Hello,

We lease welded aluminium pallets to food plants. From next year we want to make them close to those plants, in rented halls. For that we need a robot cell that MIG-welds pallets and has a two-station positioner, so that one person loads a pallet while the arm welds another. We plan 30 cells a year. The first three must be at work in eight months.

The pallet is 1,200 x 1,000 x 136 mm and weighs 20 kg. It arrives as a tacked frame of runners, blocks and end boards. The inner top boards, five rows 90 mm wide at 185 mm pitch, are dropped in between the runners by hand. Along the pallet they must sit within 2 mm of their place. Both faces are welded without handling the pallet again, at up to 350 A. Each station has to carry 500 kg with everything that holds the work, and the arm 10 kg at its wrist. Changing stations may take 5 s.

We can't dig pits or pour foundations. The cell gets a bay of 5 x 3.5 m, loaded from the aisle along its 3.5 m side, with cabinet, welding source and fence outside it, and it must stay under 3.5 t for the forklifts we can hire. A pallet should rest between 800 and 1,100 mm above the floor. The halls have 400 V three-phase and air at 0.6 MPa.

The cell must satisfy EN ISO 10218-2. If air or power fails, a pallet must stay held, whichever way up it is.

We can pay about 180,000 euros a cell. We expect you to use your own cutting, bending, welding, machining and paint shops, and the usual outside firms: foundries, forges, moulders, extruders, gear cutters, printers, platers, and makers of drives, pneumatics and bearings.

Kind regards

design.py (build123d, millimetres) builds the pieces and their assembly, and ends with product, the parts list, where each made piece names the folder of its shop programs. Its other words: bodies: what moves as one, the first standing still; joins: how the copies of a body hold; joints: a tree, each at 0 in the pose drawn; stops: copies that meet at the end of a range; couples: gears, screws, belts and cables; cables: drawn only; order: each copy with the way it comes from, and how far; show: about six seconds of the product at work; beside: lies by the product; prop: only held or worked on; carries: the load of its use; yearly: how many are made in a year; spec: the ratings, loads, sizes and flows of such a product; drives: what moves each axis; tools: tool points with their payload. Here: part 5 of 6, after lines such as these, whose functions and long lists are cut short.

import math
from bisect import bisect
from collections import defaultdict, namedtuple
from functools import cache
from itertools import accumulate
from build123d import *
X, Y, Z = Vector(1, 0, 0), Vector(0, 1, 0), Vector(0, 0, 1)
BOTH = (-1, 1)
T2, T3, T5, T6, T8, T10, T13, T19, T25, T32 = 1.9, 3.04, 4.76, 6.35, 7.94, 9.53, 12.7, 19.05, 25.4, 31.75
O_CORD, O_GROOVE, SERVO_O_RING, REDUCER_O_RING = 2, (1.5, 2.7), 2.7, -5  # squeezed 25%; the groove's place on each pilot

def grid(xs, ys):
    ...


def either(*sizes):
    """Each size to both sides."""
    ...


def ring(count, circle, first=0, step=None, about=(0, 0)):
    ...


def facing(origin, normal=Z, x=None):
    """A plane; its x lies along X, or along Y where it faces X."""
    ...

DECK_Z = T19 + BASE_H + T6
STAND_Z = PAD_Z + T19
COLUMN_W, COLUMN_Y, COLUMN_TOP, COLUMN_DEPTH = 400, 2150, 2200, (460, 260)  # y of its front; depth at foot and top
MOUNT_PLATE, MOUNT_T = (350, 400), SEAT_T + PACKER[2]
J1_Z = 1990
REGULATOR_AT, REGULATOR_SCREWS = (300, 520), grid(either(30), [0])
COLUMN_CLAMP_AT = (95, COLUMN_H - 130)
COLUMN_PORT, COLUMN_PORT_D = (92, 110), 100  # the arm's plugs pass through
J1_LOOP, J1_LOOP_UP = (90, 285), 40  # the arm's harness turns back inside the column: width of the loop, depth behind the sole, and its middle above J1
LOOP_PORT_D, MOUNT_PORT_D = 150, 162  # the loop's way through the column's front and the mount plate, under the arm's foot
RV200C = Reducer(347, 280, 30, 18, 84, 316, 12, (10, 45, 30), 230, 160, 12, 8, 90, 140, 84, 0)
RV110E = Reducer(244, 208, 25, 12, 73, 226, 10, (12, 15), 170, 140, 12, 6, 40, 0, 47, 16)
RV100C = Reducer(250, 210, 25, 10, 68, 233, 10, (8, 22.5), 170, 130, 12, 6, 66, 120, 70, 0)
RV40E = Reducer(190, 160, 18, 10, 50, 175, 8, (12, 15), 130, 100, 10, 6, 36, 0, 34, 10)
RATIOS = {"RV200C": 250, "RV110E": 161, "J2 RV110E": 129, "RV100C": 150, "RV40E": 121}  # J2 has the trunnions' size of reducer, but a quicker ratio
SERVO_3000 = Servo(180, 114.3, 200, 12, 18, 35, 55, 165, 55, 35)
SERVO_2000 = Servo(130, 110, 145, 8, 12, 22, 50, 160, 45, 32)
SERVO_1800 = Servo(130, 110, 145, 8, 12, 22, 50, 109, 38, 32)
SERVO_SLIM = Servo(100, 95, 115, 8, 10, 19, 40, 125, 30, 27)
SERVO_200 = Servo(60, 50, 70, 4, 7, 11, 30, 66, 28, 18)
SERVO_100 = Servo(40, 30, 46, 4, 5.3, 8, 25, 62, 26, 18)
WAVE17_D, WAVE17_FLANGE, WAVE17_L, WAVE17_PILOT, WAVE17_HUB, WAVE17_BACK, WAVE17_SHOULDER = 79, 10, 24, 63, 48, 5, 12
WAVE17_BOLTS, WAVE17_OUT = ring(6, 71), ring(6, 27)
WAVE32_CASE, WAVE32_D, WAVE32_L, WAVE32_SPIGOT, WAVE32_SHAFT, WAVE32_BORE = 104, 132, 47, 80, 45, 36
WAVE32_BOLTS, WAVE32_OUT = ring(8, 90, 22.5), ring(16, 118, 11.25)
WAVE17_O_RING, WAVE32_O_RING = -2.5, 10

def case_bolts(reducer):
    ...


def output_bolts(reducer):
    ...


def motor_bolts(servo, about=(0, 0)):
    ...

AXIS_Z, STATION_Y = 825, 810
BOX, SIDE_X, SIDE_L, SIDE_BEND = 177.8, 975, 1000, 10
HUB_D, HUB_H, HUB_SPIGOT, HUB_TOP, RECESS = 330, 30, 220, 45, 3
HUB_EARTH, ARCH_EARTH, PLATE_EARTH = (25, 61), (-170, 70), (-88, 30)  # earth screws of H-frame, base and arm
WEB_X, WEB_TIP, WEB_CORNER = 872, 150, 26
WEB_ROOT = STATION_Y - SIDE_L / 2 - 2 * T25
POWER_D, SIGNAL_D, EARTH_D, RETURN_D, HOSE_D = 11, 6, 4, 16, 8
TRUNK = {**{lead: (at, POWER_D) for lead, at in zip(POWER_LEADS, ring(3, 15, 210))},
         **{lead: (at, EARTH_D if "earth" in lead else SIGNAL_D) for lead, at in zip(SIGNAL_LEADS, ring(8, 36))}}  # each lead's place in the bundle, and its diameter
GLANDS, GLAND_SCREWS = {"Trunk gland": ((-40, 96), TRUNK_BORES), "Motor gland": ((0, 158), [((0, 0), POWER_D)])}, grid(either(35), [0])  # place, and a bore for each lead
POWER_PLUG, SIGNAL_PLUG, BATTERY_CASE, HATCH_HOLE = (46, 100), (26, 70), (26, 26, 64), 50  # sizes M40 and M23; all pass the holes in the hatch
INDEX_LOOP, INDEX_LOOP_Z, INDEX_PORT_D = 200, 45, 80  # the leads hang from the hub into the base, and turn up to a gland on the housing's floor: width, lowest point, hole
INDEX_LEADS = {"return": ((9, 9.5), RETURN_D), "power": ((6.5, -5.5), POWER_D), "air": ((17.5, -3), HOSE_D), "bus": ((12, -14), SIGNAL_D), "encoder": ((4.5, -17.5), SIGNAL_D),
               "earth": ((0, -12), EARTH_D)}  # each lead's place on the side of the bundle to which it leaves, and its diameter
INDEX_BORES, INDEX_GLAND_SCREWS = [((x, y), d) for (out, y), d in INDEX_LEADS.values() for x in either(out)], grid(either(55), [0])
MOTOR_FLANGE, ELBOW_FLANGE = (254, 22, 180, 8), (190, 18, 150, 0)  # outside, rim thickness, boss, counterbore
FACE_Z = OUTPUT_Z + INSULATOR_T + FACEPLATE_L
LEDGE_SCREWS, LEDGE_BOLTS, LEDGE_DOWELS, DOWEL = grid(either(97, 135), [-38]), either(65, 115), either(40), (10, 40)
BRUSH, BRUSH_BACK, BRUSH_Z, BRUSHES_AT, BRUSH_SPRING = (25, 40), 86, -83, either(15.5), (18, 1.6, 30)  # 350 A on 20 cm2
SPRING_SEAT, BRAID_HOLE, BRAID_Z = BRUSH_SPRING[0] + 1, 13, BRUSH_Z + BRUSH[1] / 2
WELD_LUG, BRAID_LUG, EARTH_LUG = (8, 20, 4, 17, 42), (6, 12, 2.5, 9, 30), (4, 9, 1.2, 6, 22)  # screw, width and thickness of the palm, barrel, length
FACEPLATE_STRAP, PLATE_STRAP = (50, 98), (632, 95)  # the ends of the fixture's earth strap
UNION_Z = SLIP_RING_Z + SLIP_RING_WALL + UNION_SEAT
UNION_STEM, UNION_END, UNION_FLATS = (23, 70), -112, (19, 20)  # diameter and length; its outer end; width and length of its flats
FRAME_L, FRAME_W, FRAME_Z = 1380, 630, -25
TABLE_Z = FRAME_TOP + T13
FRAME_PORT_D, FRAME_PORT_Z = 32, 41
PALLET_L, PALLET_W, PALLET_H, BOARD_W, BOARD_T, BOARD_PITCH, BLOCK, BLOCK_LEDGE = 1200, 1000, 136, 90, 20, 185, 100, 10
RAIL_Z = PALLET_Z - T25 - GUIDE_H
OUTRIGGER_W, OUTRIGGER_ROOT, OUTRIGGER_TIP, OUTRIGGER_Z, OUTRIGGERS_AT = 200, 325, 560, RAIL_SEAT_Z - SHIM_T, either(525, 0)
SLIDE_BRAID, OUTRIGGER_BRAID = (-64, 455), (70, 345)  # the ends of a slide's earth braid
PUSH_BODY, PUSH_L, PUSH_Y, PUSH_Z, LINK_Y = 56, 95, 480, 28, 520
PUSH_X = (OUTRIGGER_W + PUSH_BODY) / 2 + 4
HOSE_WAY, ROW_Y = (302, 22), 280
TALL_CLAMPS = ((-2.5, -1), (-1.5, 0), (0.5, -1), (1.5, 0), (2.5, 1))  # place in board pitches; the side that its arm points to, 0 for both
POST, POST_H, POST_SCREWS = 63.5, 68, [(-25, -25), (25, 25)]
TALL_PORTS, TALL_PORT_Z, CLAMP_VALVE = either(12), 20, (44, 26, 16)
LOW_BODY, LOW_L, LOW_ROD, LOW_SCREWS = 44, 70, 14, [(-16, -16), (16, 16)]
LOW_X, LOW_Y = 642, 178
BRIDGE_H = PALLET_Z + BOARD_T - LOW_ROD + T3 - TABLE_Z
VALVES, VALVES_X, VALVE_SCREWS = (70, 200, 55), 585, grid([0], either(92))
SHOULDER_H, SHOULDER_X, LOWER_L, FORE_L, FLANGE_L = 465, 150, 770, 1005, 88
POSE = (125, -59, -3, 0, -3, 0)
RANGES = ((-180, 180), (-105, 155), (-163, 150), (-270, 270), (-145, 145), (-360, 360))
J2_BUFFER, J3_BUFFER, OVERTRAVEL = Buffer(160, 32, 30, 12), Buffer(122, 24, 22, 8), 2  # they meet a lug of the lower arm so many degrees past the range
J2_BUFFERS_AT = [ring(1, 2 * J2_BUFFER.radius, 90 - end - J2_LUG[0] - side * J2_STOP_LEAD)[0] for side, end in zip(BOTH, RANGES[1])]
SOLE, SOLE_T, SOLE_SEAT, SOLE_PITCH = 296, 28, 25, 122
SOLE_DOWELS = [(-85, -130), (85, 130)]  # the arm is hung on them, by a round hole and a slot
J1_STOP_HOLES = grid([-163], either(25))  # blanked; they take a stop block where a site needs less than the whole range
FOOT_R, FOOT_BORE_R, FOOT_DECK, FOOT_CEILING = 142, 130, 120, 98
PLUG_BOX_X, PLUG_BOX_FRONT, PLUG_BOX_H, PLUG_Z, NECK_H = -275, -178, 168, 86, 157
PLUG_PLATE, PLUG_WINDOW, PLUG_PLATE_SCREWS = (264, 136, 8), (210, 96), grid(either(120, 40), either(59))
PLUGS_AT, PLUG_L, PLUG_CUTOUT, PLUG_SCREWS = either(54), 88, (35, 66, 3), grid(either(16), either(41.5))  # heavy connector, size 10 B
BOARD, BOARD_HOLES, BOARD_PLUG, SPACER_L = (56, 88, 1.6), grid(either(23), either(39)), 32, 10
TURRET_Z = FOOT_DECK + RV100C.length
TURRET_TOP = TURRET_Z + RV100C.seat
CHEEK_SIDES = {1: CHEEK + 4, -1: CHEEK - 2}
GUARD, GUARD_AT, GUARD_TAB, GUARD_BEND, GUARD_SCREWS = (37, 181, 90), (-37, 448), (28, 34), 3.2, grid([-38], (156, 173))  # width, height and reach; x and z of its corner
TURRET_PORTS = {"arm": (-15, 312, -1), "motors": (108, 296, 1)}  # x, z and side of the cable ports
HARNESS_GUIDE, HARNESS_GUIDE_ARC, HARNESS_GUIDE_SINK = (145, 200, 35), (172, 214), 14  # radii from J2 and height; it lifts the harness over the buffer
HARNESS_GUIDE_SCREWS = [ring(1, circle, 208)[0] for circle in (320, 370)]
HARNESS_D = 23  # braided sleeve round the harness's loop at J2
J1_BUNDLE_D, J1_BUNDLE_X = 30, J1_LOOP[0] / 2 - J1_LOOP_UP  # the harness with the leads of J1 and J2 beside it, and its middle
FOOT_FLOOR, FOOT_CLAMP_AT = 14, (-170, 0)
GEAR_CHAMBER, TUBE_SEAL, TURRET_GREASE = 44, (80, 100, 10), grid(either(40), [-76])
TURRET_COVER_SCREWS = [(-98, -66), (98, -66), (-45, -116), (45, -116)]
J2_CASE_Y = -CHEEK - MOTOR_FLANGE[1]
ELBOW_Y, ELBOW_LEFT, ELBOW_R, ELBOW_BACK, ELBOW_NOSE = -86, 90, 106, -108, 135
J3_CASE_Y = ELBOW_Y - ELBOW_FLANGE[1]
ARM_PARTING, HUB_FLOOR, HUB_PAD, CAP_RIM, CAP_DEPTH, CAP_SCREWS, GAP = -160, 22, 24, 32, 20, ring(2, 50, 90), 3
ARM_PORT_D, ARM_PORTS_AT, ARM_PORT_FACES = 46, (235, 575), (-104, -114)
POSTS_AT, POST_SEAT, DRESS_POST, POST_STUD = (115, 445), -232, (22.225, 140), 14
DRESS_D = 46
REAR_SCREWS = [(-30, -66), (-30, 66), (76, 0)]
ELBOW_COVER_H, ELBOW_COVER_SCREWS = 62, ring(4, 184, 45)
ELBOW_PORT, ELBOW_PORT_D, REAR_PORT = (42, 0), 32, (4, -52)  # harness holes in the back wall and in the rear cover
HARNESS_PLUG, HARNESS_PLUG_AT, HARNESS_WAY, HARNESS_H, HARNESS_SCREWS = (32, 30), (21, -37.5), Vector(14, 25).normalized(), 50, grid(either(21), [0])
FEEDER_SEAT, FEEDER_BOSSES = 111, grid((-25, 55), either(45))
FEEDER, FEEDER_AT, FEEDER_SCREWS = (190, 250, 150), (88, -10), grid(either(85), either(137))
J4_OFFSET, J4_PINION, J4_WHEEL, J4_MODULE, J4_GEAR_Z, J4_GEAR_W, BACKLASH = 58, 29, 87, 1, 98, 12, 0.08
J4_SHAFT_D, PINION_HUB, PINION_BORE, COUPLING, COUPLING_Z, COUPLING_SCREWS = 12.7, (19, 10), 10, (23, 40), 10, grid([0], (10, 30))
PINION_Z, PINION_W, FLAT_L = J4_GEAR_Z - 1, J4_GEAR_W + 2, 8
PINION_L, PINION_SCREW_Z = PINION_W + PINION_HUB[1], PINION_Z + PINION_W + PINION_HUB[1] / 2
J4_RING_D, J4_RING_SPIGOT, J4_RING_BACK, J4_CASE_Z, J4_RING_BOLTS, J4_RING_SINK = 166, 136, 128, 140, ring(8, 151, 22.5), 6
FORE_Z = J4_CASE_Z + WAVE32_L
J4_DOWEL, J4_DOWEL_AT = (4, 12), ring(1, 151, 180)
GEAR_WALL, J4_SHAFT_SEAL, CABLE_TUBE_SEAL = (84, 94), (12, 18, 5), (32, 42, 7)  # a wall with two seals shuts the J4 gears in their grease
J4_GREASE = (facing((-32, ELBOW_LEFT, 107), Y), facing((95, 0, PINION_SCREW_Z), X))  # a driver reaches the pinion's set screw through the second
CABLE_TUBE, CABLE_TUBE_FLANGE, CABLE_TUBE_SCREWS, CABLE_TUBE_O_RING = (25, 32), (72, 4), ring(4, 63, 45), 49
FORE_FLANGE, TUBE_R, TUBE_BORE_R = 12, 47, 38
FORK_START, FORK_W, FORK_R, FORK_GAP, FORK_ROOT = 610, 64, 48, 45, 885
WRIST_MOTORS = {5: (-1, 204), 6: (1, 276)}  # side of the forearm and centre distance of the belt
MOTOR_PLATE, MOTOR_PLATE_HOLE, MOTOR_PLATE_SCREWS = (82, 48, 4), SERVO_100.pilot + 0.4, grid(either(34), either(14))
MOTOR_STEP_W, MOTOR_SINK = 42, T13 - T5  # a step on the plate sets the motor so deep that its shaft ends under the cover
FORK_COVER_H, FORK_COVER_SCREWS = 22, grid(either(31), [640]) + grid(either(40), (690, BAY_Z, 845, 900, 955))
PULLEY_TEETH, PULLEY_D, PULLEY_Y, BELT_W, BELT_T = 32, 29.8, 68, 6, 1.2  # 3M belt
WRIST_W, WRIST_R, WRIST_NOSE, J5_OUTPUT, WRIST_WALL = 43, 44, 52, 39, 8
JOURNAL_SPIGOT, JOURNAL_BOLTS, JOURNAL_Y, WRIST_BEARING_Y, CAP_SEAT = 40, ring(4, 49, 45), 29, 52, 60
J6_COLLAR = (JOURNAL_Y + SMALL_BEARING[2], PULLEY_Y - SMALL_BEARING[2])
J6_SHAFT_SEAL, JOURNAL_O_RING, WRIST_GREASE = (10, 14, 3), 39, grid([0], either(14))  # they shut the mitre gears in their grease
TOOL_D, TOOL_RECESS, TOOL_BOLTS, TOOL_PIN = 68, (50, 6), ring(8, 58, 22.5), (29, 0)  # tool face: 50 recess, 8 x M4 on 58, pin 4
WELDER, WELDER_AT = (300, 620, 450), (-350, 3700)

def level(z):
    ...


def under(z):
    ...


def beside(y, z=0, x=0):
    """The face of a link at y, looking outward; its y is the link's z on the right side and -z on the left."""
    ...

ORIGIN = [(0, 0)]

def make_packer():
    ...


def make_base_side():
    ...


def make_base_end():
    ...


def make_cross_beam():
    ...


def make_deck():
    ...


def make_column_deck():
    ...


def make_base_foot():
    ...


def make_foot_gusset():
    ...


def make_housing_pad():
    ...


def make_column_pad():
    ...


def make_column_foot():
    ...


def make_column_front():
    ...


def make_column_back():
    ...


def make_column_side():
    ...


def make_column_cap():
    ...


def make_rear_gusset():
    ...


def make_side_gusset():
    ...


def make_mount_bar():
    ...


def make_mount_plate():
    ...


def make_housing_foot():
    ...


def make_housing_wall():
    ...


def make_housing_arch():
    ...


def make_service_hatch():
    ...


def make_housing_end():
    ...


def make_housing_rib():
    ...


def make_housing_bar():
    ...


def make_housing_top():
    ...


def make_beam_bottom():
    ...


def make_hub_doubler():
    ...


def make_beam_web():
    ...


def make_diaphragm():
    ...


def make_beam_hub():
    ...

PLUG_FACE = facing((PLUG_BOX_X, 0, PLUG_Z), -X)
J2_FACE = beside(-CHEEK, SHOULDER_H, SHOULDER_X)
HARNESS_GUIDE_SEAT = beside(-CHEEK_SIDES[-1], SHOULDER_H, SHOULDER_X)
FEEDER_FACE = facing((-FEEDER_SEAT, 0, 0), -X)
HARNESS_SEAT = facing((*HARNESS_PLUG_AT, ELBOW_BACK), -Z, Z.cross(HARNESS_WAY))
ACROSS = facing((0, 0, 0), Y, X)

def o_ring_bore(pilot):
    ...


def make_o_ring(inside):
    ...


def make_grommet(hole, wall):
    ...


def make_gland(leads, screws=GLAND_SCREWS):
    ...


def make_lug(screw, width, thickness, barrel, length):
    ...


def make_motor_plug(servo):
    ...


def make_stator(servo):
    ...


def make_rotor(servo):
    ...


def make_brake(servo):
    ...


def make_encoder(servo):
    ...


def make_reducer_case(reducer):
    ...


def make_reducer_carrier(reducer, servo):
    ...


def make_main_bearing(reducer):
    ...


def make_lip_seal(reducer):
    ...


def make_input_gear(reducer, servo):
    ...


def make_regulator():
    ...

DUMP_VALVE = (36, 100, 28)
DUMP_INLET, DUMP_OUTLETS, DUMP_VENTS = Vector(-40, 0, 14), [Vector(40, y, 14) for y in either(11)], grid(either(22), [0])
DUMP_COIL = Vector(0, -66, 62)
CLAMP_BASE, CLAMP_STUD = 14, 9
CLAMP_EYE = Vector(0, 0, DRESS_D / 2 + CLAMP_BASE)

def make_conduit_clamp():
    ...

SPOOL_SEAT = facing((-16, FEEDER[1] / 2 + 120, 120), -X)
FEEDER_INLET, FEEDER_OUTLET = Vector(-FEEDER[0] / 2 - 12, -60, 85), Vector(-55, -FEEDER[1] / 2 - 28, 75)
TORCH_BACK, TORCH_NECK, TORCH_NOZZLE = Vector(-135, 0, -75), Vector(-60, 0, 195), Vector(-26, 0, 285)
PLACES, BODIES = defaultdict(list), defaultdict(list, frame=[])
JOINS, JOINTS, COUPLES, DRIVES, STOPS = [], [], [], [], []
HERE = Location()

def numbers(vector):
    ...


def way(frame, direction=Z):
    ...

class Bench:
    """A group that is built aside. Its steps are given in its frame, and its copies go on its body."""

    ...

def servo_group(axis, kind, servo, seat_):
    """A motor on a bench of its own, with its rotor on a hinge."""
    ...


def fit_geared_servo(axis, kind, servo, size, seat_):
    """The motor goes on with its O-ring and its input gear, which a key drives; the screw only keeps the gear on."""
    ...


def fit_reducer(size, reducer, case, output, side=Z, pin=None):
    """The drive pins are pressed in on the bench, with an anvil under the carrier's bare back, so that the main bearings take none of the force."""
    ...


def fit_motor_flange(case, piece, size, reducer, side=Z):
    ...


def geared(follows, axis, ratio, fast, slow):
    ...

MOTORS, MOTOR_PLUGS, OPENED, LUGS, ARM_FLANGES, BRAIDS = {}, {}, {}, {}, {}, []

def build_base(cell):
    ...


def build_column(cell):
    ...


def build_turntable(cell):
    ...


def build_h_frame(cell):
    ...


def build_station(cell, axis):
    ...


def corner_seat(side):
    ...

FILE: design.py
def fit_hub(arm, clamp, cap, z, case, reducer):
    floor = arm.at(beside(case - reducer.length - HUB_FLOOR, z))
    floor.put(clamp)
    floor.screws(reducer.out_screw, 45, level(T6), output_bolts(reducer))
    floor.put(cap)
    floor.screws(5, 30, level(CAP_DEPTH - 1), CAP_SCREWS)


def build_shoulder(robot):
    foot, turret, arm = (robot.at(LINKS[k], LINK_BODIES[k]) for k in range(3))
    casting = turret.put("Turret")
    JOINS.append([turret.put("Tube seal", level(TURRET_Z + GEAR_CHAMBER), -Z), casting, "press"])
    turret.several("Grease plug", level(TURRET_TOP), TURRET_GREASE, 20)
    for x, z, side in TURRET_PORTS.values():
        JOINS.append([turret.put("Turret gland", beside(side * CHEEK_SIDES[side], z, x), side * Y, travel=25), casting, "press"])
    carrier = fit_reducer("RV100C", RV100C, turret.at(under(TURRET_Z)), foot.at(under(TURRET_Z)))
    turret.screws(10, 45, under(TURRET_Z - RV100C.flange), case_bolts(RV100C))
    foot.put("Arm foot", HERE, -Z)
    foot.screws(12, 40, under(FOOT_CEILING), output_bolts(RV100C))
    foot.several("Harness clamp", facing((*FOOT_CLAMP_AT, FOOT_FLOOR), Z, Y), ORIGIN, aside=-X)
    geared("J1 rotor", "J1", RATIOS["RV100C"], fit_geared_servo("J1", "Servo 1800", SERVO_1800, "RV100C", turret.at(MOTOR_SEATS[1])), carrier)
    turret.put("Turret cover", level(TURRET_TOP), -Y)
    turret.screws(5, 12, level(TURRET_TOP + T2), TURRET_COVER_SCREWS)
    guard = turret.at(beside(CHEEK_SIDES[1], *GUARD_AT[::-1]))
    guard.put("Motor guard", HERE, -Y)
    guard.screws(5, 12, level(T3), GUARD_SCREWS)
    foot.screws(10, 16, level(NECK_H), J1_STOP_HOLES)
    turret.buffers("Shoulder buffer", J2_BUFFER, J2_FACE, J2_BUFFERS_AT, 35)
    turret.put("Harness guide", HARNESS_GUIDE_SEAT, -Y)
    turret.screws(5, 30, HARNESS_GUIDE_SEAT.offset(HARNESS_GUIDE[2] - HARNESS_GUIDE_SINK), HARNESS_GUIDE_SCREWS)

    panel = Bench("plug panel", "frame", foot.frame * Location(PLUG_FACE))
    panel.put("Plug plate")
    panel.bring([panel.copy("Spacer", facing((x, y, 0), -Z)) for x, y in BOARD_HOLES], -Z)
    panel.put("Battery board", under(-SPACER_L), -Z)
    panel.screws(3, 6, under(-SPACER_L - BOARD[2]), BOARD_HOLES)
    LUGS["arm"] = panel.lug("Earth lug", EARTH_LUG, facing(PLATE_EARTH, -Z, -Y), 6)
    for x in PLUGS_AT:
        panel.bring([panel.copy("Socket", Pos(x, 0, T5)), panel.copy("Plug", Pos(x, 0, T5 + 29))])
        panel.screws(4, 8, facing((x, 0, T5 + 4)), PLUG_SCREWS)
    foot.take(panel, -X)
    foot.screws(5, 12, PLUG_FACE.offset(T5), PLUG_PLATE_SCREWS)

    case = turret.at(beside(J2_CASE_Y, SHOULDER_H, SHOULDER_X))
    fit_motor_flange(case.at(Rot(0, 0, 90)), "Motor flange", MOTOR_FLANGE, RV110E)
    carrier = fit_reducer("J2 RV110E", RV110E, case, arm.at(beside(J2_CASE_Y)), pin="Dowel 16x35")
    case.screws(10, 70, level(RV110E.flange), case_bolts(RV110E))
    geared("J2 rotor", "J2", -RATIOS["J2 RV110E"], fit_geared_servo("J2", "Servo 2000", SERVO_2000, "J2 RV110E", turret.at(MOTOR_SEATS[2])), carrier)
    link = Bench("lower arm", arm.body, arm.frame)
    casting = link.put("Lower arm")
    for z, y in zip(ARM_PORTS_AT, ARM_PORT_FACES):
        link.grommet(ARM_PORT_D, facing((0, y, z), Y), casting)
    arm.take(link, -Y, 300)
    fit_hub(arm, "Clamp ring", "Shoulder cap", 0, J2_CASE_Y, RV110E)
    for z in POSTS_AT:
        post = arm.at(beside(POST_SEAT, z))
        post.put("Dress post")
        post.put("Conduit clamp", level(DRESS_POST[1]))


def build_elbow(robot):
    group = Bench("elbow", "elbow")
    arm, elbow, forearm = (group.at(LINKS[k], LINK_BODIES[k]) for k in (2, 3, 4))
    housing = elbow.put("Elbow housing")
    elbow.grommet(ELBOW_PORT_D, facing((*ELBOW_PORT, ELBOW_BACK), -Z), housing)
    JOINS.append([elbow.put("Cable tube seal", under(GEAR_WALL[1])), housing, "press"])
    JOINS.append([elbow.put("J4 shaft seal", facing((-J4_OFFSET, 0, GEAR_WALL[1]), -Z)), housing, "press"])
    elbow.dowels("Dowel 4x12", level(ELBOW_NOSE), J4_DOWEL_AT, J4_DOWEL[1] / 2, housing)
    elbow.put(f"O ring {J4_RING_SPIGOT}", level(ELBOW_NOSE - O_GROOVE[0] / 2))
    for port in J4_GREASE:
        elbow.several("Grease plug", port, ORIGIN, 20)
    elbow.buffers("Elbow buffer", J3_BUFFER, beside(ELBOW_Y, J3_BUFFER.radius), ORIGIN, 30)
    motor = servo_group("J4", "Servo 200", SERVO_200, elbow.at(MOTOR_SEATS[4]))
    shaft = motor.at(on_body="J4 rotor")
    shaft.put("Coupling", level(COUPLING_Z))
    shaft.put("J4 shaft", level(-ELBOW_BACK))
    for _, z in COUPLING_SCREWS:
        shaft.set_screw(4, 6, SERVO_200.shaft, COUPLING_Z + z)
    elbow.take(motor, -Z)
    # The motor stops short while the pinion is offered up through the nose; then its shaft is pushed home into it
    shaft = elbow.at(Pos(-J4_OFFSET, 0, 0), "J4 rotor")
    pinion = shaft.copy("J4 pinion", level(PINION_Z))
    group.steps.append({"put": [pinion], "path": [way(elbow.frame, 10 * X), way(elbow.frame, 100 * Z)],
                        "aside": {name: way(elbow.frame, -40 * Z) for step in motor.steps for name in step["put"]}})
    elbow.screws(4, 16, under(ELBOW_BACK - SERVO_200.lip), motor_bolts(SERVO_200, (-J4_OFFSET, 0)))
    shaft.set_screw(4, 5, PINION_BORE, PINION_SCREW_Z)
    nose = Bench("J4 gearing", "elbow", elbow.frame)
    nose.put("J4 ring")
    reducer = Bench("J4 reducer", "elbow", elbow.frame)
    unit = [nose.copy("Wave 32 generator", level(J4_CASE_Z), "J4 input"), forearm.copy("Wave 32 output", level(J4_CASE_Z)), nose.copy("Wave 32 case", level(J4_CASE_Z))]
    reducer.bring(unit)
    reducer.put(f"O ring {o_ring_bore(WAVE32_CASE)}", level(J4_CASE_Z + WAVE32_O_RING), -Z, travel=80)
    nose.take(reducer)
    nose.screws(5, 20, under(J4_RING_BACK), WAVE32_BOLTS)
    tip = Pos(-J4_OFFSET, 0, J4_RING_BACK)
    nose.bring([nose.copy("Small bearing outer", tip), nose.copy("Small bearing inner", tip, "J4 rotor")], -Z)
    hollow = nose.at(level(J4_GEAR_Z), "J4 input")
    wheel = hollow.put("J4 wheel", HERE, -Z)
    hollow.set_screw(5, 8, WAVE32_SHAFT, J4_GEAR_W + 6)
    elbow.take(nose)
    elbow.screws(5, 55, level(FORE_Z - 1 - J4_RING_SINK), J4_RING_BOLTS)
    forearm.put(f"O ring {CABLE_TUBE_O_RING}", level(FORE_Z + RECESS - O_GROOVE[0] / 2))
    forearm.put("Cable tube")
    forearm.screws(4, 10, level(FORE_Z + RECESS + CABLE_TUBE_FLANGE[1]), CABLE_TUBE_SCREWS)
    elbow.at(level(J4_CASE_Z)).joint("J4 input", "J4 input")
    geared("J4 input", "J4", -30, *unit[:2])
    COUPLES.append({"follows": "J4 rotor", "drive": "J4 input", "ratio": -J4_WHEEL / J4_PINION, "between": [pinion, wheel]})

    case, drive = elbow.at(beside(J3_CASE_Y)), Bench("J3 drive", "elbow", elbow.frame)
    fit_motor_flange(drive.at(beside(J3_CASE_Y)), "Elbow flange", ELBOW_FLANGE, RV40E)
    gear = fit_geared_servo("J3", "Slim servo", SERVO_SLIM, "RV40E", drive.at(MOTOR_SEATS[3]))
    case.take(drive)
    carrier = fit_reducer("RV40E", RV40E, case, arm.at(beside(J3_CASE_Y, LOWER_L)), pin="Dowel 10x35")
    geared("J3 rotor", "J3", RATIOS["RV40E"], gear, carrier)
    case.screws(8, 50, level(RV40E.flange), case_bolts(RV40E))

    connector = elbow.at(HARNESS_SEAT)
    connector.put("Harness connector")
    connector.screws(4, 12, level(4), HARNESS_SCREWS)
    elbow.put("Rear cover", under(ELBOW_BACK), -Z)
    elbow.screws(4, 20, under(ELBOW_BACK - 12), REAR_SCREWS)
    elbow.put("Elbow cover", beside(ELBOW_LEFT), Y)
    elbow.screws(5, 40, beside(ELBOW_LEFT + 31), ELBOW_COVER_SCREWS)
    elbow.put("Feeder bracket", FEEDER_FACE, -X)
    elbow.screws(8, 20, FEEDER_FACE.offset(T6), FEEDER_BOSSES)
    feeder = elbow.at(FEEDER_PLACE)
    feeder.bring([feeder.copy("Feeder"), feeder.copy("Spool", SPOOL_SEAT)])
    for s in BOTH:
        feeder.screws(6, 16, level(10), [p for p in FEEDER_SCREWS if s * p[0] > 0], 24, s * X)
    arm = robot.at(LINKS[2], "lower arm")
    arm.take(group, Y, 120)
    fit_hub(arm, "Elbow clamp ring", "Elbow cap", LOWER_L, J3_CASE_Y, RV40E)


def fit_pulley(shaft):
    pulley = shaft.put("Pulley", travel=40)
    shaft.set_screw(3, 5, 8, 3.2)
    return pulley

def build_forearm(robot):
    group = Bench("forearm", "forearm")
    forearm, wrist, flange = (group.at(LINKS[k], LINK_BODIES[k]) for k in (4, 5, 6))
    forearm.put("Forearm")
    casting = Bench("wrist housing", "wrist", wrist.frame)
    casting.put("Wrist housing")
    casting.several("Grease plug", under(0.5 - WRIST_R), WRIST_GREASE, 20)
    wrist.take(casting, Z, 300)
    across = facing((0, -J5_OUTPUT - WAVE17_L, 0), Y)
    pivot = forearm.at(level(FORE_L))
    case = pivot.at(across)
    unit = case.bring([case.copy("J5 wave generator", on_body="J5 input"), wrist.copy("J5 wave output", across), case.copy("J5 wave case")], -Z)
    case.screws(4, 16, under(0), WAVE17_BOLTS)
    wrist.screws(5, 16, facing((0, WRIST_WALL - J5_OUTPUT, 0), Y), WAVE17_OUT)
    case.joint("J5 input", "J5 input")
    geared("J5 input", "J5", -100, *unit[:2])

    journal = Bench("wrist journal", "wrist", wrist.frame * Location(ACROSS))
    sleeve = journal.put("Wrist journal")
    JOINS.append([journal.put("J6 shaft seal", level(J6_COLLAR[0] + 1), -Z), sleeve, "press"])
    journal.put(f"O ring {o_ring_bore(JOURNAL_SPIGOT)}", level(JOURNAL_O_RING), -Z, travel=80)
    inner = Bench("J6 spindle", "J6 shaft", journal.frame)
    spindle = inner.put("J6 shaft")
    races = [inner.bring([journal.copy("Small bearing outer", level(JOURNAL_Y)), inner.copy("Small bearing inner", level(JOURNAL_Y))], -Z)[1]]
    journal.take(inner, -Z)
    shaft = journal.at(on_body="J6 shaft")
    races.append(journal.bring([journal.copy("Small bearing outer", level(J6_COLLAR[1])), shaft.copy("Small bearing inner", level(J6_COLLAR[1]))])[1])
    JOINS.extend([race, spindle, "press"] for race in races)
    pinion = shaft.put("Mitre gear", HERE, -Z)
    shaft.set_screw(3, 5, 8, JOURNAL_Y - 6)
    journal.at(level(JOURNAL_Y)).joint("J6 shaft", "J6 shaft")
    wrist.take(journal, Y)
    wrist.screws(3, 10, beside(WRIST_W + 4), JOURNAL_BOLTS)
    cap = Bench("wrist bearing", "forearm", pivot.frame * Location(ACROSS))
    cup = cap.put("Bearing cap")
    race = cap.bring([cap.copy("Wrist bearing outer", level(WRIST_BEARING_Y)), cap.copy("Wrist bearing inner", level(WRIST_BEARING_Y), "wrist")], -Z)[0]
    JOINS.append([race, cup, "press"])
    pivot.take(cap, Y)
    pivot.screws(4, 12, beside(FORK_W + 4), WAVE17_BOLTS)

    hand = Bench("J6 gearing", "wrist", wrist.frame)
    generator = hand.at(on_body="J6 input")
    unit = hand.bring([generator.copy("J6 wave generator", level(WRIST_NOSE)), flange.copy("J6 wave output", level(WRIST_NOSE - FLANGE_L)), hand.copy("J6 wave case", level(WRIST_NOSE))])
    hand.put(f"O ring {o_ring_bore(WAVE17_HUB)}", level(WRIST_NOSE + WAVE17_O_RING), -Z, travel=80)
    generator.put("Gear spacer", level(JOURNAL_Y), -Z)
    wheel = generator.put("Mitre gear", HERE, -Z)
    generator.set_screw(3, 5, 8, JOURNAL_Y - 6)
    wrist.take(hand)
    wrist.put("Wrist ring", level(WRIST_NOSE))
    wrist.screws(4, 25, level(WRIST_NOSE + WAVE17_L - 8), WAVE17_BOLTS)
    flange.put("Tool flange", level(WRIST_NOSE + WAVE17_L - FLANGE_L))
    flange.screws(5, 12, level(-TOOL_RECESS[1]), WAVE17_OUT)
    wrist.at(level(WRIST_NOSE)).joint("J6 input", "J6 input")
    geared("J6 input", "J6", -50, *unit[:2])
    COUPLES.append({"follows": "J6 shaft", "drive": "J6 input", "ratio": -1, "between": [pinion, wheel]})

    for k, (side, centres) in WRIST_MOTORS.items():
        driven, link = ("J5 input", pivot) if k == 5 else ("J6 shaft", wrist)
        wheel = fit_pulley(link.at(beside(side * PULLEY_Y), driven))
        mount = Bench(f"J{k} motor mount", "forearm", forearm.frame * MOTOR_SEATS[k])
        mount.put("Motor plate")
        mount.take(servo_group(f"J{k}", "Servo 100", SERVO_100, mount.at(level(-MOTOR_SINK))), -Z)
        mount.screws(4, 12, under(-MOTOR_SINK - SERVO_100.lip), [(x, -y) for x, y in motor_bolts(SERVO_100)])
        pulley = fit_pulley(mount.at(level(PULLEY_Y - FORK_W), f"J{k} rotor"))
        forearm.take(mount, side * Y)
        forearm.at(MOTOR_SEATS[k]).screws(4, 12, level(T5), MOTOR_PLATE_SCREWS)
        belt = pivot.copy(f"J{k} belt", facing((0, side * (PULLEY_Y + 6.5), 0), side * Y, -Z))
        group.steps.append({"put": [belt], "in_place": "wound"})  # over the pulleys' flanges, with the motor slid forward in its slots
        COUPLES.append({"follows": f"J{k} rotor", "drive": driven, "between": [pulley, wheel], "belt": belt})
        cover = forearm.at(facing((0, side * FORK_W, 0), side * Y, -side * X))
        cover.put("Fork cover")
        cover.screws(4, 20, level(12), FORK_COVER_SCREWS)
    forearm = robot.at(LINKS[4], "forearm")
    forearm.take(group)
    for s in BOTH:
        forearm.screws(5, 20, level(FORE_Z + FORE_FLANGE), [p for p in WAVE32_OUT if s * p[1] > 0], 150, s * Y)


def fit_welding_set(cell):
    flange = cell.at(LINKS[6], "flange")
    flange.put("Collision sensor")
    flange.screws(4, 60, level(52), TOOL_BOLTS[::2])
    flange.bring([flange.copy("Torch"), flange.copy("Nozzle", facing(TORCH_NOZZLE, (TORCH_NOZZLE - TORCH_NECK).normalized(), Y))])
    flange.screws(8, 30, level(113))
    welder, face = cell.at(Pos(*WELDER_AT, 0)), WELDER[1] / 2
    ends = [welder.copy("Welder end", facing((0, s * (face - 50), 0), s * Y, -s * X)) for s in BOTH]
    welder.bring([welder.copy("Welder case"), *ends, welder.copy("Welder panel", facing((0, -face, WELDER[2] - 35), -Y))])


STATIONS = {"E2": HERE, "E3": Rot(0, 0, 180)}
FIXTURE = Pos(0, -STATION_Y, AXIS_Z)
DRIVE_END, IDLER_END = (Location(facing((s * WEB_X, -STATION_Y, AXIS_Z), -s * X)) for s in BOTH)
POCKET_ROOT = facing((WEB_ROOT, 0, WEB_X - SIDE_X + BOX / 2), -X, -Z)
TRUNNION_MOTOR = Pos(0, 0, -RV110E.flange - RV110E.seat)
INDEX_MOTOR = Pos(RV200C.offset, 0, -RV200C.seat)
REGULATOR = Location(facing((-COLUMN_W / 2, COLUMN_Y + REGULATOR_AT[0], STAND_Z + REGULATOR_AT[1]), -X, -Y))
COLUMN_CLAMP = Location(facing((-COLUMN_W / 2, COLUMN_Y + COLUMN_CLAMP_AT[0], STAND_Z + COLUMN_CLAMP_AT[1]), -X))
FEEDER_PLACE = Location(FEEDER_FACE) * Pos(*FEEDER_AT, T6)
LEAD_PLUGS = [Location(facing((x, y, z + 21.5), -Y, Z)) for x, y, z in ((40, 3200, 0), (150, 3200, 0), (-70, 3700, 0))]
AIR_COUPLER, DUMP_PLACE = Location(facing((-1150, 3720, 9), Y)), Pos(-490, -150, DECK_Z) * Rot(0, 0, -30)
TRUNK_LEADS = {lead: {"earth": "Earth lug", "power": "Power plug", "encoder": "Battery case"}.get(lead.split()[-1], "Signal plug") for lead in TRUNK}
TRUNK_ENDS = {lead: Vector(680 + 52 * k, 1080, {"Earth lug": EARTH_LUG[3], "Power plug": POWER_PLUG[0]}.get(end, SIGNAL_PLUG[0]) / 2) for k, (lead, end) in enumerate(TRUNK_LEADS.items())}
ARC_STOP_PLUG = Location(facing((50, 3700, SIGNAL_PLUG[0] / 2), -Y))
BATTERY_LEAD = 160 * Y
MAINS_PLUG, GAS_COUPLER = Location(facing((-260, 4400, 33), X)), Location(facing((-260, 4300, 9), X))
LINK_BODIES = ("frame", "turret", "lower arm", "elbow", "forearm", "wrist", "flange")
LINK_STEPS = (Rot(0, 0, POSE[0]), Pos(SHOULDER_X, 0, SHOULDER_H) * Rot(0, POSE[1], 0), Pos(0, 0, LOWER_L) * Rot(0, POSE[2], 0), Rot(0, 0, POSE[3]),
              Pos(0, 0, FORE_L) * Rot(0, POSE[4], 0), Pos(0, 0, FLANGE_L) * Rot(0, 0, POSE[5]))
LINKS = list(accumulate(LINK_STEPS, lambda link, step: link * step, initial=Location(facing((0, COLUMN_Y - MOUNT_T, J1_Z), -Y, -Z))))
MOTOR_SEATS = {1: Location(facing((0, RV100C.offset, TURRET_TOP), -Z, Y)), 2: Location(facing((SHOULDER_X, J2_CASE_Y + RV110E.seat, SHOULDER_H), -Y, -Z)),
               3: Location(facing((0, J3_CASE_Y + RV40E.seat, 0), -Y, X)), 4: Pos(-J4_OFFSET, 0, ELBOW_BACK),
               **{k: Location(beside(side * FORK_W, FORE_L - centres)) for k, (side, centres) in WRIST_MOTORS.items()}}


def build_cell():
    cell = Bench("cell", "frame")
    build_base(cell)
    build_turntable(cell)
    build_column(cell)
    build_h_frame(cell)
    for axis in STATIONS:
        build_station(cell, axis)
    robot = Bench("arm", "frame")
    centres = ((0, 0, TURRET_Z), (0, J2_CASE_Y, 0), (0, J3_CASE_Y, 0), (0, 0, FORE_Z), (0, 0, 0), (0, 0, 0))
    for k, (axis, centre, angle, limits) in enumerate(zip((Z, Y, Y, Z, Y, Z), centres, POSE, RANGES), 1):
        robot.at(LINKS[k] * Pos(*centre), LINK_BODIES[k - 1]).joint(f"J{k}", LINK_BODIES[k], axis=axis, range=[limit - angle for limit in limits])
    build_shoulder(robot)
    build_elbow(robot)
    build_forearm(robot)
    cell.at(LINKS[0]).dowels("Dowel", Plane.XY, SOLE_DOWELS, DOWEL[1] / 2, "Mount plate-1")
    cell.take(robot, -Y)
    for s in BOTH:
        cell.at(LINKS[0]).screws(16, 50, level(SOLE_SEAT), grid(either(SOLE_PITCH), [s * SOLE_PITCH]), 70, s * Y)
    fit_welding_set(cell)
    JOINS.append([cell.put("Window cover", Pos(-455, 390, DECK_Z) * Rot(0, 0, 15), -X), "Deck-1", "rests"])
    cell.put("Window cover", Pos(-290, -385, 0) * Rot(0, 0, -12), -Y)
    cell.bring([cell.copy("Lead plug", place) for place in LEAD_PLUGS] + [cell.copy("Air coupler", AIR_COUPLER)])
    cell.bring([cell.copy("Mains plug", MAINS_PLUG), cell.copy("Gas coupler", GAS_COUPLER), cell.copy("Signal plug", ARC_STOP_PLUG)])
    ends = [cell.copy("Signal plug", facing(TRUNK_ENDS[lead] + BATTERY_LEAD, Y)) for lead, end in TRUNK_LEADS.items() if end == "Battery case"]
    for lead, end in TRUNK_LEADS.items():
        at = TRUNK_ENDS[lead]
        ends.append(cell.copy(end, facing((at.X, at.Y + EARTH_LUG[4], 0), Z, -Y) if end == "Earth lug" else facing(at, Y)))
    cell.bring(ends, Y)
    dump = cell.at(DUMP_PLACE)
    vents = [dump.copy("Silencer", Location(facing((-DUMP_VALVE[0] / 2, 0, DUMP_INLET.Z), -X)) * Pos(*at)) for at in DUMP_VENTS]
    JOINS.append([cell.bring([dump.copy("Dump valve"), dump.copy("Dump coil"), *vents], -X)[0], "Deck-1", "rests"])
    return cell.steps


ORDER = build_cell()


# ---- Cables and hoses: each way is a row of rounded corners
CABLES, ALL = [], 99
SHEATH, AIR, EARTH = "black rubber", "#1f8fc4 plastic", "#8fb021 plastic"


def run(on_body, frame, *corners):
    return [(on_body, (frame * Pos(*corner)).position) for corner in corners]


def on_link(k, *corners):
    return run(LINK_BODIES[k], LINKS[k], *corners)


def fixed(*corners):
    return run("frame", HERE, *corners)


def lane(route, a, b=0):
    """The way of one cable in a bundle: a to the side of the route and b across."""
    legs = [(q - p).normalized() for (_, p), (_, q) in zip(route, route[1:])]
    side = (X if abs(legs[0].X) < 0.9 else Y).project_to_plane(Plane((0, 0, 0), z_dir=legs[0])).normalized()
    shift, out = side * a + legs[0].cross(side) * b, []
    for (on_body, corner), before, after in zip(route, legs[:1] + legs, legs + legs[-1:]):
        shift -= before * (shift.dot(before + after) / before.dot(before + after))
        out.append((on_body, corner + shift))
    return out


def lay(d, finish, route, free=0, first=0, trim=0, loop=()):
    """One cable; its corners from first to free and those in loop hang loose, the others are dressed close. A sleeve leaves trim bends bare at each end."""
    legs = [q - p for (_, p), (_, q) in zip(route, route[1:])]
    turns = [0, *(math.tan(math.radians(a.get_angle(b)) / 2) + 0.001 for a, b in zip(legs, legs[1:])), 0]
    radii = [leg.length / (a + b or 1) for leg, a, b in zip(legs, turns, turns[1:])]
    points = [(*route[0], legs[0])]
    for k, (on_body, corner) in enumerate(route[1:-1], 1):
        reach = turns[k] * min(radii[k - 1], radii[k], 600 if first <= k <= free or route[k] in loop else 25 + 3 * d)
        points += [(on_body, corner + leg.normalized() * reach * s, leg) for s, leg in zip(BOTH, legs[k - 1:])]
    points.append((*route[-1], legs[-1]))
    points = points[2 * trim:len(points) - 2 * trim]
    points = [p for p, after in zip(points, points[1:]) if (after[1] - p[1]).length > 1] + points[-1:]
    CABLES.append({"d": d, "finish": finish, "through": [[on_body, numbers(at), numbers(along.normalized())] for on_body, at, along in points]})


def plug_way(axis, which, reach):
    """The last stretch of a motor's power and brake lead (0) or encoder lead (1)."""
    on_body, plug, outlet, along = MOTOR_PLUGS[axis][which]
    return run(on_body, plug, outlet + reach * along, outlet)


J3_BYPASS = [(-12, -100, -160), (6, -50, -180), (38, 3, -185)]  # through the rear cover and over the connector
INNER_LANES = [(8, 0), (-8, 0), *ring(4, 8, 45)]  # inside the elbow: the leads of J3, then those of J5 and J6


def shoulder_loop():
    """The slack of the harness from the turret into the lower arm. At the end of J2's range it lies round the hub, outside the buffers, with a tenth to spare."""
    x, z, _ = TURRET_PORTS["arm"]
    y, low = -CHEEK_SIDES[-1] - HARNESS_GUIDE[2] - HARNESS_D / 2, ARM_PORTS_AT[0]
    return on_link(1, (0, 0, z), (2 * x, y, z), (-460, y, z), (-460, y, 580)) + on_link(2, (0, -66, low), (0, -160, low))


def arm_lead(d, y, route, slack=()):
    """One lead from its socket at y through the clamp in the foot, round the loop in the column, and along J1 to its route on the turret."""
    place, back = (LINKS[1].inverse() * Pos(route[0][1])).position, J1_BUNDLE_X - J1_LOOP[0]
    eye, deep = FOOT_FLOOR + CLAMP_BASE + J1_BUNDLE_D / 2, -J1_LOOP[1]
    bundle = on_link(0, (J1_BUNDLE_X, 0, 0), (J1_BUNDLE_X, 0, deep), (back, 0, deep), (back, 0, eye), (-212, 0, eye), (-242, y, PLUG_Z), (PLUG_BOX_X - T5 + 4, y, PLUG_Z))
    foot = lane(bundle, place.Y, place.X - J1_BUNDLE_X)[:0:-1]
    lay(d, SHEATH, foot + route, loop=[*foot[-2:], *(route[k] for k in slack)])
    points, axis = CABLES[-1]["through"], Vector(way(LINKS[0]))
    ends = next(pair for pair in zip(points, points[1:]) if pair[1][0] == "turret")
    twist = math.radians(POSE[0]) / (place.Z - deep)
    for point in ends:
        point[2] = numbers((axis + twist * axis.cross(Vector(point[1]) - LINKS[0].position)).normalized())


def wire_arm(which):
    """Power and brake leads (0) or encoder leads (1), from their socket in the foot to the six motors."""
    y, thick, thin = PLUGS_AT[which], (8, 4)[which], (5, 4)[which]
    x, z, _ = TURRET_PORTS["motors"]
    out, apart, across = ((14, 4.5, x + 4), (8.5, 10.5, x - 6))[which]  # places in the bundle and in the gland
    for s, outside in zip(BOTH, (plug_way("J2", which, 42), on_link(1, (x, 250, 320 + 70 * which)) + plug_way("J1", which, 40))):
        arm_lead(thick, y, on_link(1, (out, -s * apart, z + 34 + 8 * which), (across, -18 + 12 * which, z + 5 * s), (across, 66, z + 5 * s)) + outside)
    high, loop = ARM_PORTS_AT[1], (2, 3)
    slack = shoulder_loop() + on_link(2, (10, -170, high), (3, -96, high), (-190, -96, 545), (-190, -96, 640))
    inlet, outlet = (HARNESS_SEAT.from_local_coords((0, side * HARNESS_PLUG[1] / 2, HARNESS_H)) for side in BOTH)
    harness = on_link(1, (0, 0, 0)) + slack + on_link(3, inlet - 56 * HARNESS_WAY, inlet)
    elbow = on_link(3, outlet, (*ELBOW_PORT, outlet.Z), (*ELBOW_PORT, -73), (73, 0, -36), (73, 0, 36), (46, 0, 62), (0, 0, 62))
    lanes = [lane(harness, *place)[1:] for place in [[(0, 0), *ring(7, 14)[:6:2]], [ring(7, 14)[6], *ring(7, 14)[1::2]]][which]]  # of J3, J4, J5 and J6
    for route in lanes[2:]:
        arm_lead(thin, y, route, loop)
    arm_lead(thin, y, lanes[1][:-1] + on_link(3, (-5, -72, -160)) + on_link(3, (-14, -50, -168)) * which + plug_way("J4", which, 22), loop)
    outer = lanes[0]
    inner = lane(elbow, *INNER_LANES[which])[:-4] + on_link(3, (68, 30, -40 + 14 * which), (72, 70, -16 + 32 * which)) + plug_way("J3", which, 48)
    if which:
        arm_lead(thick, y, outer, loop)
        lay(thick, SHEATH, inner)
    else:  # J3's 32 A pass over the connector, unbroken to the motor's own plug, whose shell goes on once the lead is drawn in
        arm_lead(thick, y, outer[:-2] + on_link(3, *J3_BYPASS) + inner[2:], loop)
    for k, (side, _) in WRIST_MOTORS.items():
        flank = BOTH[which]  # the leads of J5 pass the motor of J6, one on each side
        bay = on_link(4, (28 * flank, -24 * side, 690), (28 * flank, -34 * side, 756)) if k == 5 else on_link(4, (6 * flank, -14 * side, 690))
        lay(thin, SHEATH, lane(elbow + on_link(4, (0, 0, 600)), *INNER_LANES[2 * k - 8 + which]) + bay + plug_way(f"J{k}", which, 13))
    top, lead = PLUG_BOX_X - T5 - 29 - PLUG_L, LEAD_PLUGS[which]
    aside = COLUMN_PORT[0] + y / 4  # clear of the harness's loop
    column = fixed((y / 4, COLUMN_Y + 130, COLUMN_TOP + 60), (y / 4, COLUMN_Y + 130, COLUMN_TOP - 20), (aside, COLUMN_Y + 130, COLUMN_TOP - 120), (aside, COLUMN_Y + 250, STAND_Z + COLUMN_PORT[1]),
                   (aside, 2850, STAND_Z + COLUMN_PORT[1]))
    lay((22, 16)[which], SHEATH, on_link(0, (top, y, PLUG_Z), (top - 66, y, PLUG_Z), (top - 66, y, -50)) + column + run("frame", lead, (0, 0, PLUG_L + 120), (0, 0, PLUG_L)))


def trunk_lead(lead, inside=(), leaves=0, loop=()):
    """One lead from its end on the floor, round the spare coil and through the gland; or it leaves the bundle before the gland."""
    coil = [(x + 12 * k, y - 44 * k, z) for k in (1, 0) for x, y, z in ((330, -325, 22), (300, -320, 330), (480, -320, 330), (480, -330, 22))][:-2]
    y, z = GLANDS["Trunk gland"][0][0], STAND_Z + GLANDS["Trunk gland"][0][1]
    (a, b), d = TRUNK[lead]
    outer = lane(fixed((298, y, z), (440, y, z), (470, -250, 340), *coil[::-1], (510, -395, 22), (510, -385, 238), (510, 400, 238), (640, 500, 238), (740, 570, 22), (840, 700, 22)), a, b)[::-1]
    inner = lane(fixed((440, y, z), (298, y, z), (255, -120, z), (30, -120, z)), a, -b)
    end = TRUNK_ENDS[lead]
    route = fixed(end, end - 160 * Y) + outer[:-1] + inner[1:]
    lay(d, EARTH if d == EARTH_D else SHEATH, route[:len(route) - leaves] + list(inside), 14, loop=loop)
    if TRUNK_LEADS[lead] == "Battery case":
        lay(d, SHEATH, fixed(end + BATTERY_CASE[2] * Y, end + BATTERY_LEAD))


def index_loop(lead, side=1):
    """Down through the gland on the housing's floor, round the free loop in the base, and up E1 through the gland on the hub; also the loop's two corners."""
    (out, y), d = INDEX_LEADS[lead]
    x, top = side * out, AXIS_Z + 3 * d - out - 7
    loop = fixed((-INDEX_LOOP - x, y, INDEX_LOOP_Z - x), (x, y, INDEX_LOOP_Z - x))
    return fixed((-INDEX_LOOP - x, y, 390 if lead == "air" else 365 + 2 * (x + y))) + loop + run("H frame", HERE, (x, y, top)), loop


def wire_positioner():
    trunk_lead("base earth", fixed(LUGS["base"][0][1] + 90 * X) + LUGS["base"], 4)
    route, loop = index_loop("earth")
    lug = LUGS["H frame"][0][1]
    trunk_lead("H frame earth", route + run("H frame", HERE, (lug.X, lug.Y, AXIS_Z)) + LUGS["H frame"], loop=loop)
    trunk_lead("E1 power", plug_way("E1", 0, 130), 4)
    trunk_lead("E1 encoder", plug_way("E1", 1, 25), 2)
    trunk_lead("dump valve", fixed((-240, -110, 350), (-290, -20, 350), (-440, -20, 350)) + run("frame", DUMP_PLACE, DUMP_COIL + 50 * Z, DUMP_COIL))
    front = WELDER_AT[1] - WELDER[1] / 2 - 12
    weld_return = fixed((WELDER_AT[0] - 80, front, 45), (WELDER_AT[0] - 80, front - 110, 45), (-714, 3166, 16), (-910, 2700, 16), (-768, 2050, 16), (-700, 1450, 16), (-570, 1450, 330), (-360, 1700, 236),
                        (280, 1900, 236), (280, 560, 236), (-215, 440, 236), (-215, 230, 380))
    for s, port, (axis, station) in zip(BOTH, DUMP_OUTLETS, STATIONS.items()):
        def upward(lead, pocket, inset, rise):
            """Across the index axis, along the beam and the side arm, and out of the pocket's brace."""
            up, side = rise * way(pocket, Y)[2], math.copysign(1, (station * pocket).position.X)
            route, loop = index_loop(lead, side)
            top = route[-1][1]
            return route + run("H frame", HERE, (side * (WEB_X + 52 - inset), top.Y, top.Z)) + run("H frame", station * pocket, (215, up, -52)), loop

        for which, (lead, inset, rise) in enumerate((("power", 30, 8), ("encoder", 0, 22))):
            route, loop = upward(lead, DRIVE_END, inset, rise)
            trunk_lead(f"{axis} {lead}", route + plug_way(axis, which, 45), loop=loop)
        idler, table = station * IDLER_END, (f"{axis} fixture", station * FIXTURE)
        route, loop = upward("return", IDLER_END, 40, 0)
        lay(RETURN_D, SHEATH, lane(weld_return, -8 * s) + route + LUGS[axis], 9, loop=loop)  # 70 mm2
        lay(16, SHEATH, [LUGS[axis, "plate"][1], *run(*table, (WEB_X - FACE_Z - WELD_LUG[3] / 2, PLATE_STRAP[1], FACEPLATE_STRAP[1])), LUGS[axis, "faceplate"][1]])
        for y, lug in zip(BRUSHES_AT, LUGS[axis, "braids"]):
            lay(6, "copper", run("H frame", idler, (BRUSH_BACK, y, BRAID_Z), (164, y, BRAID_Z)) + lug)
        air = run("frame", DUMP_PLACE, port, port + 16 * X) + fixed((-418, -196 + 8 * s, 262), (-345, -268 + 4 * s, 300), (-215 + 8 * s, -260, 370), (-215 + 8 * s, -100, 390))
        for lead, finish, across, inset, rise in (("air", AIR, -5, 0, 16), ("bus", SHEATH, 5, 10, 28)):  # each ends on the union's stem, and goes on from its body
            route, loop = upward(lead, IDLER_END, inset, rise)
            route += run("H frame", idler, (205, -rise - 8, -150 - across), (-across, 0, -150 - across), (-across, 0, UNION_END))
            lay(HOSE_D, AIR, air + route, loop=loop) if lead == "air" else trunk_lead(f"{axis} bus", route, loop=loop)
            valves = run(*table, (WEB_X - UNION_Z, across, 0), (752, across, 6), (715, across, FRAME_PORT_Z), (VALVES_X + VALVES[0] / 2 - 4, 1.6 * across, FRAME_PORT_Z))
            lay(INDEX_LEADS[lead][1], finish, valves)


def pipe_fixture(axis, frame, s, k, finish):
    """The clamping (k = -1) or releasing lines of the long side s, teed on from cylinder to cylinder.
    The four valves close in turn: datum pushers, other pushers, low and corner clamps, tall clamps; they open the other way round."""
    table, half = f"{axis} fixture", frame * Rot(0, 0, 90 - 90 * s)
    y, z, below = HOSE_WAY[0] + 4, HOSE_WAY[1] + 5 * k, FRAME_Z - 16 - 4 * k

    def tube(*corners):
        return run(table, half, *corners)

    def low(side, out):
        port = Vector(side * LOW_X + 8 * k, LOW_Y + 5 * out, TABLE_Z + BRIDGE_H - T3 - LOW_L - CLAMP_VALVE[2])
        return tube(port, (port.X, port.Y, below))

    def corner(side, out):
        port = corner_seat(side).from_local_coords((side * (LOW_BODY / 2 + CLAMP_VALVE[2]), 4 * out, 35 + 18 * k)) + side * OUTRIGGERS_AT[-1] * X
        return run(f"{axis} pusher {2 + side + 3 * (s < 0)}", half, port, port + side * 30 * X, port + (side * 40, 0, 6 * out - 170))

    def pusher(side, out):
        port = Vector(side * OUTRIGGERS_AT[-1] + PUSH_X + 5 * out, PUSH_Y - PUSH_L, z)
        return tube(port, (port.X, y, z))[:1 if side == out == 1 else 2]

    def tall(place, out):
        port = Vector(s * TALL_CLAMPS[place][0] * BOARD_PITCH + TALL_PORTS[k > 0], ROW_Y + POST / 2 + CLAMP_VALVE[2], TABLE_Z + POST_H + TALL_PORT_Z + 9 * out)
        return tube(port, port + (32 + 5 * k) * Y)

    valve = [run(table, frame, (VALVES_X + 8 * k, s * 57, height), (VALVES_X + 8 * k, s * 110, height)) for height in (30, 48, 39)]
    last = s * (OUTRIGGERS_AT[-1] + PUSH_X + 5)
    feed = tube((s * 585, 150, below - 14), (last, 352 - 4 * k, below - 14), (last, 352 - 4 * k, z)) + tube((last, y, z)) * (s < 0)
    pushers = [valve[2] + feed + pusher(s, s)[::-1], pusher(s, -s) + pusher(0, s)[::-1], pusher(0, -s) + pusher(-s, s)[::-1]]
    clamps = [valve[0] + tube((s * 600, 130, below)) + low(s, -1)[::-1], *(low(side, 1) + tube((side * 680, 340, below)) + corner(side, -1)[::-1] for side in BOTH),
              corner(1, 1) + tube((698, 350, z), (650, y - 8, z), (-650, y - 8, z), (-698, 350, z)) + corner(-1, 1)[::-1]]
    for route in pushers + clamps:
        lay(6, finish, route)
    x = s * TALL_CLAMPS[3][0] * BOARD_PITCH + TALL_PORTS[k > 0]
    lay(6, finish, valve[1] + tube((s * 570, 170, below), (x, 345, below)) + tall(3, 0)[::-1])
    for place in range(len(TALL_CLAMPS) - 1):
        start, end = tall(place, -1), tall(place + 1, 1)
        lay(6, finish, start + [(table, (start[1][1] + end[1][1]) / 2 + (0, 10 * way(half, Y)[1], -50))] + end[::-1], ALL)

def wire_cell():
    for which in (0, 1):
        wire_arm(which)
    lay(HARNESS_D, SHEATH, shoulder_loop(), 3, 2, trim=1)
    board = PLUG_BOX_X + SPACER_L + BOARD[2]
    lay(3, SHEATH, on_link(0, (PLUG_BOX_X - T5 + 4, PLUGS_AT[1], PLUG_Z - 26), (board + 24, PLUGS_AT[1], PLUG_Z - 26), *((board + x, 0, PLUG_Z - BOARD_PLUG) for x in (24, 0))))
    lay(4, EARTH, run("frame", LINKS[0] * Location(PLUG_FACE), (PLUGS_AT[0], -26, T5 - 4), (PLUGS_AT[0], -26, -30), (PLATE_EARTH[0], -26, -30)) + LUGS["arm"])
    wire_positioner()
    x, rear = WELDER_AT[0], WELDER_AT[1] + WELDER[1] / 2
    for d, finish, plug, z, loop in ((18, SHEATH, MAINS_PLUG, 260, (-700, 4330, 9)), (8, "#d9dcd6 plastic", GAS_COUPLER, 320, (-800, 3950, 4))):  # mains and argon
        lay(d, finish, fixed((x - 90, rear, z), (x - 90, rear + 130, z), (x - 220, rear + 130, d / 2), loop) + run("frame", plug, (0, 0, -330), (0, 0, 0)), ALL)
    lay(8, SHEATH, fixed((x + 90, rear, 260), (x + 90, rear + 120, 260)) + run("frame", LEAD_PLUGS[2], (0, 0, -430), (0, -70, -100), (0, -70, PLUG_L + 70), (0, 0, PLUG_L + 70), (0, 0, PLUG_L)))
    lay(SIGNAL_D, SHEATH, fixed((x + 90, rear, 320), (x + 90, rear + 190, 320)) + run("frame", ARC_STOP_PLUG, (0, 0, -500), (0, 0, 0)))  # two-channel stop of the power source
    for on_slide, rig, on_frame in BRAIDS:
        lay(16, SHEATH, [on_slide[1], *run(rig.body, rig.frame, (SLIDE_BRAID[0], OUTRIGGER_BRAID[1], RAIL_Z + 6)), on_frame[1]])  # 70 mm2 braid in a sleeve
    for (axis, station), s in grid(STATIONS.items(), BOTH):
        for k, finish in zip(BOTH, ("#1d4fb0 plastic", "black plastic")):
            pipe_fixture(axis, station * FIXTURE, s, k, finish)
    lay(8, AIR, run("frame", AIR_COUPLER, (0, 0, 0), (0, 0, -300)) + fixed((-933, 3000, 4), (-560, 2950, 4), (-430, 2860, 226), (-300, 2680, 226), (-280, 2650, 760))
        + run("frame", REGULATOR, (-60, 0, 44), (-22, 0, 44)), 3)
    floor = [(x, y, z) for z, loop in ((4, ((-640, 1980), (-400, 1500), (-400, 760), (-850, 370), (-810, 200))), (13, ((-655, 170), (-650, 410), (-800, 400), (-840, 130))), (4, ((-730, -10), (-590, 70))))
             for x, y in loop]
    lay(8, AIR, run("frame", REGULATOR, (22, 0, 44), (80, 0, 44)) + fixed((-310, 2350, 222), (-290, 1900, 222), (-450, 2060, 222), (-640, 1990, 250), *floor, (-660, 10, 270))
        + run("frame", DUMP_PLACE, DUMP_INLET - 70 * X, DUMP_INLET), ALL)
    front, eye = WELDER_AT[1] - WELDER[1] / 2 - 12, POST_SEAT - DRESS_POST[1] - CLAMP_EYE.Z
    clamp, feeder = (COLUMN_CLAMP * Pos(CLAMP_EYE)).position, LINKS[3] * FEEDER_PLACE
    column = fixed((WELDER_AT[0] + 80, front, 45), (WELDER_AT[0] + 80, front - 380, 45), (-90, 2640, 640), (-60, 2560, COLUMN_TOP + 80), clamp + 220 * Z, clamp - 240 * Z)
    arm = on_link(2, (-200, -330, 480), (-240, -450, 220), (-310, -490, -60), (0, eye, -55), (0, eye, 590), (-90, -225, 820))
    lay(DRESS_D, SHEATH, column + fixed((-230, 2020, 1560)) + arm + run("elbow", feeder, FEEDER_INLET - 125 * X, FEEDER_INLET))
    torch = (on_link(6, TORCH_BACK, TORCH_BACK + (TORCH_BACK - TORCH_NECK) * 0.33) + on_link(4, (-170, -290, 925), (-170, -225, 700))
             + run("elbow", feeder, FEEDER_OUTLET - 250 * Y, FEEDER_OUTLET))
    lay(28, SHEATH, torch, ALL)
    lay(4, SHEATH, on_link(6, (0, -36, 30), (0, -200, 60), (-150, -250, 40)) + lane(torch, 16)[2:-1] + run("elbow", feeder, (10, -190, 45), (10, -FEEDER[1] / 2 - 12, 45)), ALL)


wire_cell()


def copies(name, piece):
    return [place * piece for place in PLACES[name]]


if __name__ == "__main__":
    assembly = Compound(children=[
        *copies("Base side", make_base_side()),  # Base side
        *copies("Cross beam", make_cross_beam()),  # Cross beam
        *copies("Base end", make_base_end()),  # Base end
        *copies("Deck", make_deck()),  # Deck
        *copies("Column deck", make_column_deck()),  # Column deck
        *copies("Housing pad", make_housing_pad()),  # Housing pad
        *copies("Column pad", make_column_pad()),  # Column pad
        *copies("Base foot", make_base_foot()),  # Base foot
        *copies("Foot gusset", make_foot_gusset()),  # Foot gusset
        *copies("Housing foot", make_housing_foot()),  # Housing foot
        *copies("Housing wall", make_housing_wall()),  # Housing wall
        *copies("Housing arch", make_housing_arch()),  # Housing arch
        *copies("Housing end", make_housing_end()),  # Housing end
        *copies("Housing rib", make_housing_rib()),  # Housing rib
        *copies("Housing bar", make_housing_bar()),  # Housing bar
        *copies("Packer", make_packer()),  # Packer
        *copies("Housing top", make_housing_top()),  # Housing top
        *copies("RV200C main bearing", make_main_bearing(RV200C)),  # RV200C main bearing
        *copies("RV200C lip seal", make_lip_seal(RV200C)),  # RV200C lip seal
        *copies("RV200C carrier", make_reducer_carrier(RV200C, SERVO_3000)),  # RV200C carrier
        *copies("RV200C case", make_reducer_case(RV200C)),  # RV200C case
        *copies("Servo 3000 stator", make_stator(SERVO_3000)),  # Servo 3000 stator
        *copies("Servo 3000 rotor", make_rotor(SERVO_3000)),  # Servo 3000 rotor
        *copies("Servo 3000 brake", make_brake(SERVO_3000)),  # Servo 3000 brake
        *copies("Servo 3000 encoder", make_encoder(SERVO_3000)),  # Servo 3000 encoder
        *copies("Servo 3000 plug", make_motor_plug(SERVO_3000)),  # Servo 3000 plug
        *copies("O ring 111", make_o_ring(111)),  # O ring 111
        *copies("RV200C input gear", make_input_gear(RV200C, SERVO_3000)),  # RV200C input gear
        *copies("Service hatch", make_service_hatch()),  # Service hatch
        *copies("Trunk gland", make_gland(GLANDS["Trunk gland"][1])),  # Trunk gland
        *copies("Motor gland", make_gland(GLANDS["Motor gland"][1])),  # Motor gland
        *copies("Index gland", make_gland(INDEX_BORES, INDEX_GLAND_SCREWS)),  # Index gland
        *copies("Earth lug", make_lug(*EARTH_LUG)),  # Earth lug
        *copies("Column foot", make_column_foot()),  # Column foot
        *copies("Column front", make_column_front()),  # Column front
        *copies("Column side", make_column_side()),  # Column side
        *copies("Column back", make_column_back()),  # Column back
        *copies("Column cap", make_column_cap()),  # Column cap
        *copies("Rear gusset", make_rear_gusset()),  # Rear gusset
        *copies("Side gusset", make_side_gusset()),  # Side gusset
        *copies("Mount bar", make_mount_bar()),  # Mount bar
        *copies("Mount plate", make_mount_plate()),  # Mount plate
        *copies("Grommet 100", make_grommet(COLUMN_PORT_D, T10)),  # Grommet 100
        *copies("Grommet 150", make_grommet(LOOP_PORT_D, T10)),  # Grommet 150
        *copies("Regulator", make_regulator()),  # Regulator
        *copies("Conduit clamp", make_conduit_clamp()),  # Conduit clamp
        *copies("Beam bottom", make_beam_bottom()),  # Beam bottom
        *copies("Beam hub", make_beam_hub()),  # Beam hub
        *copies("Hub doubler", make_hub_doubler()),  # Hub doubler
        *copies("Beam web", make_beam_web()),  # Beam web
        *copies("Diaphragm", make_diaphragm()),  # Diaphragm
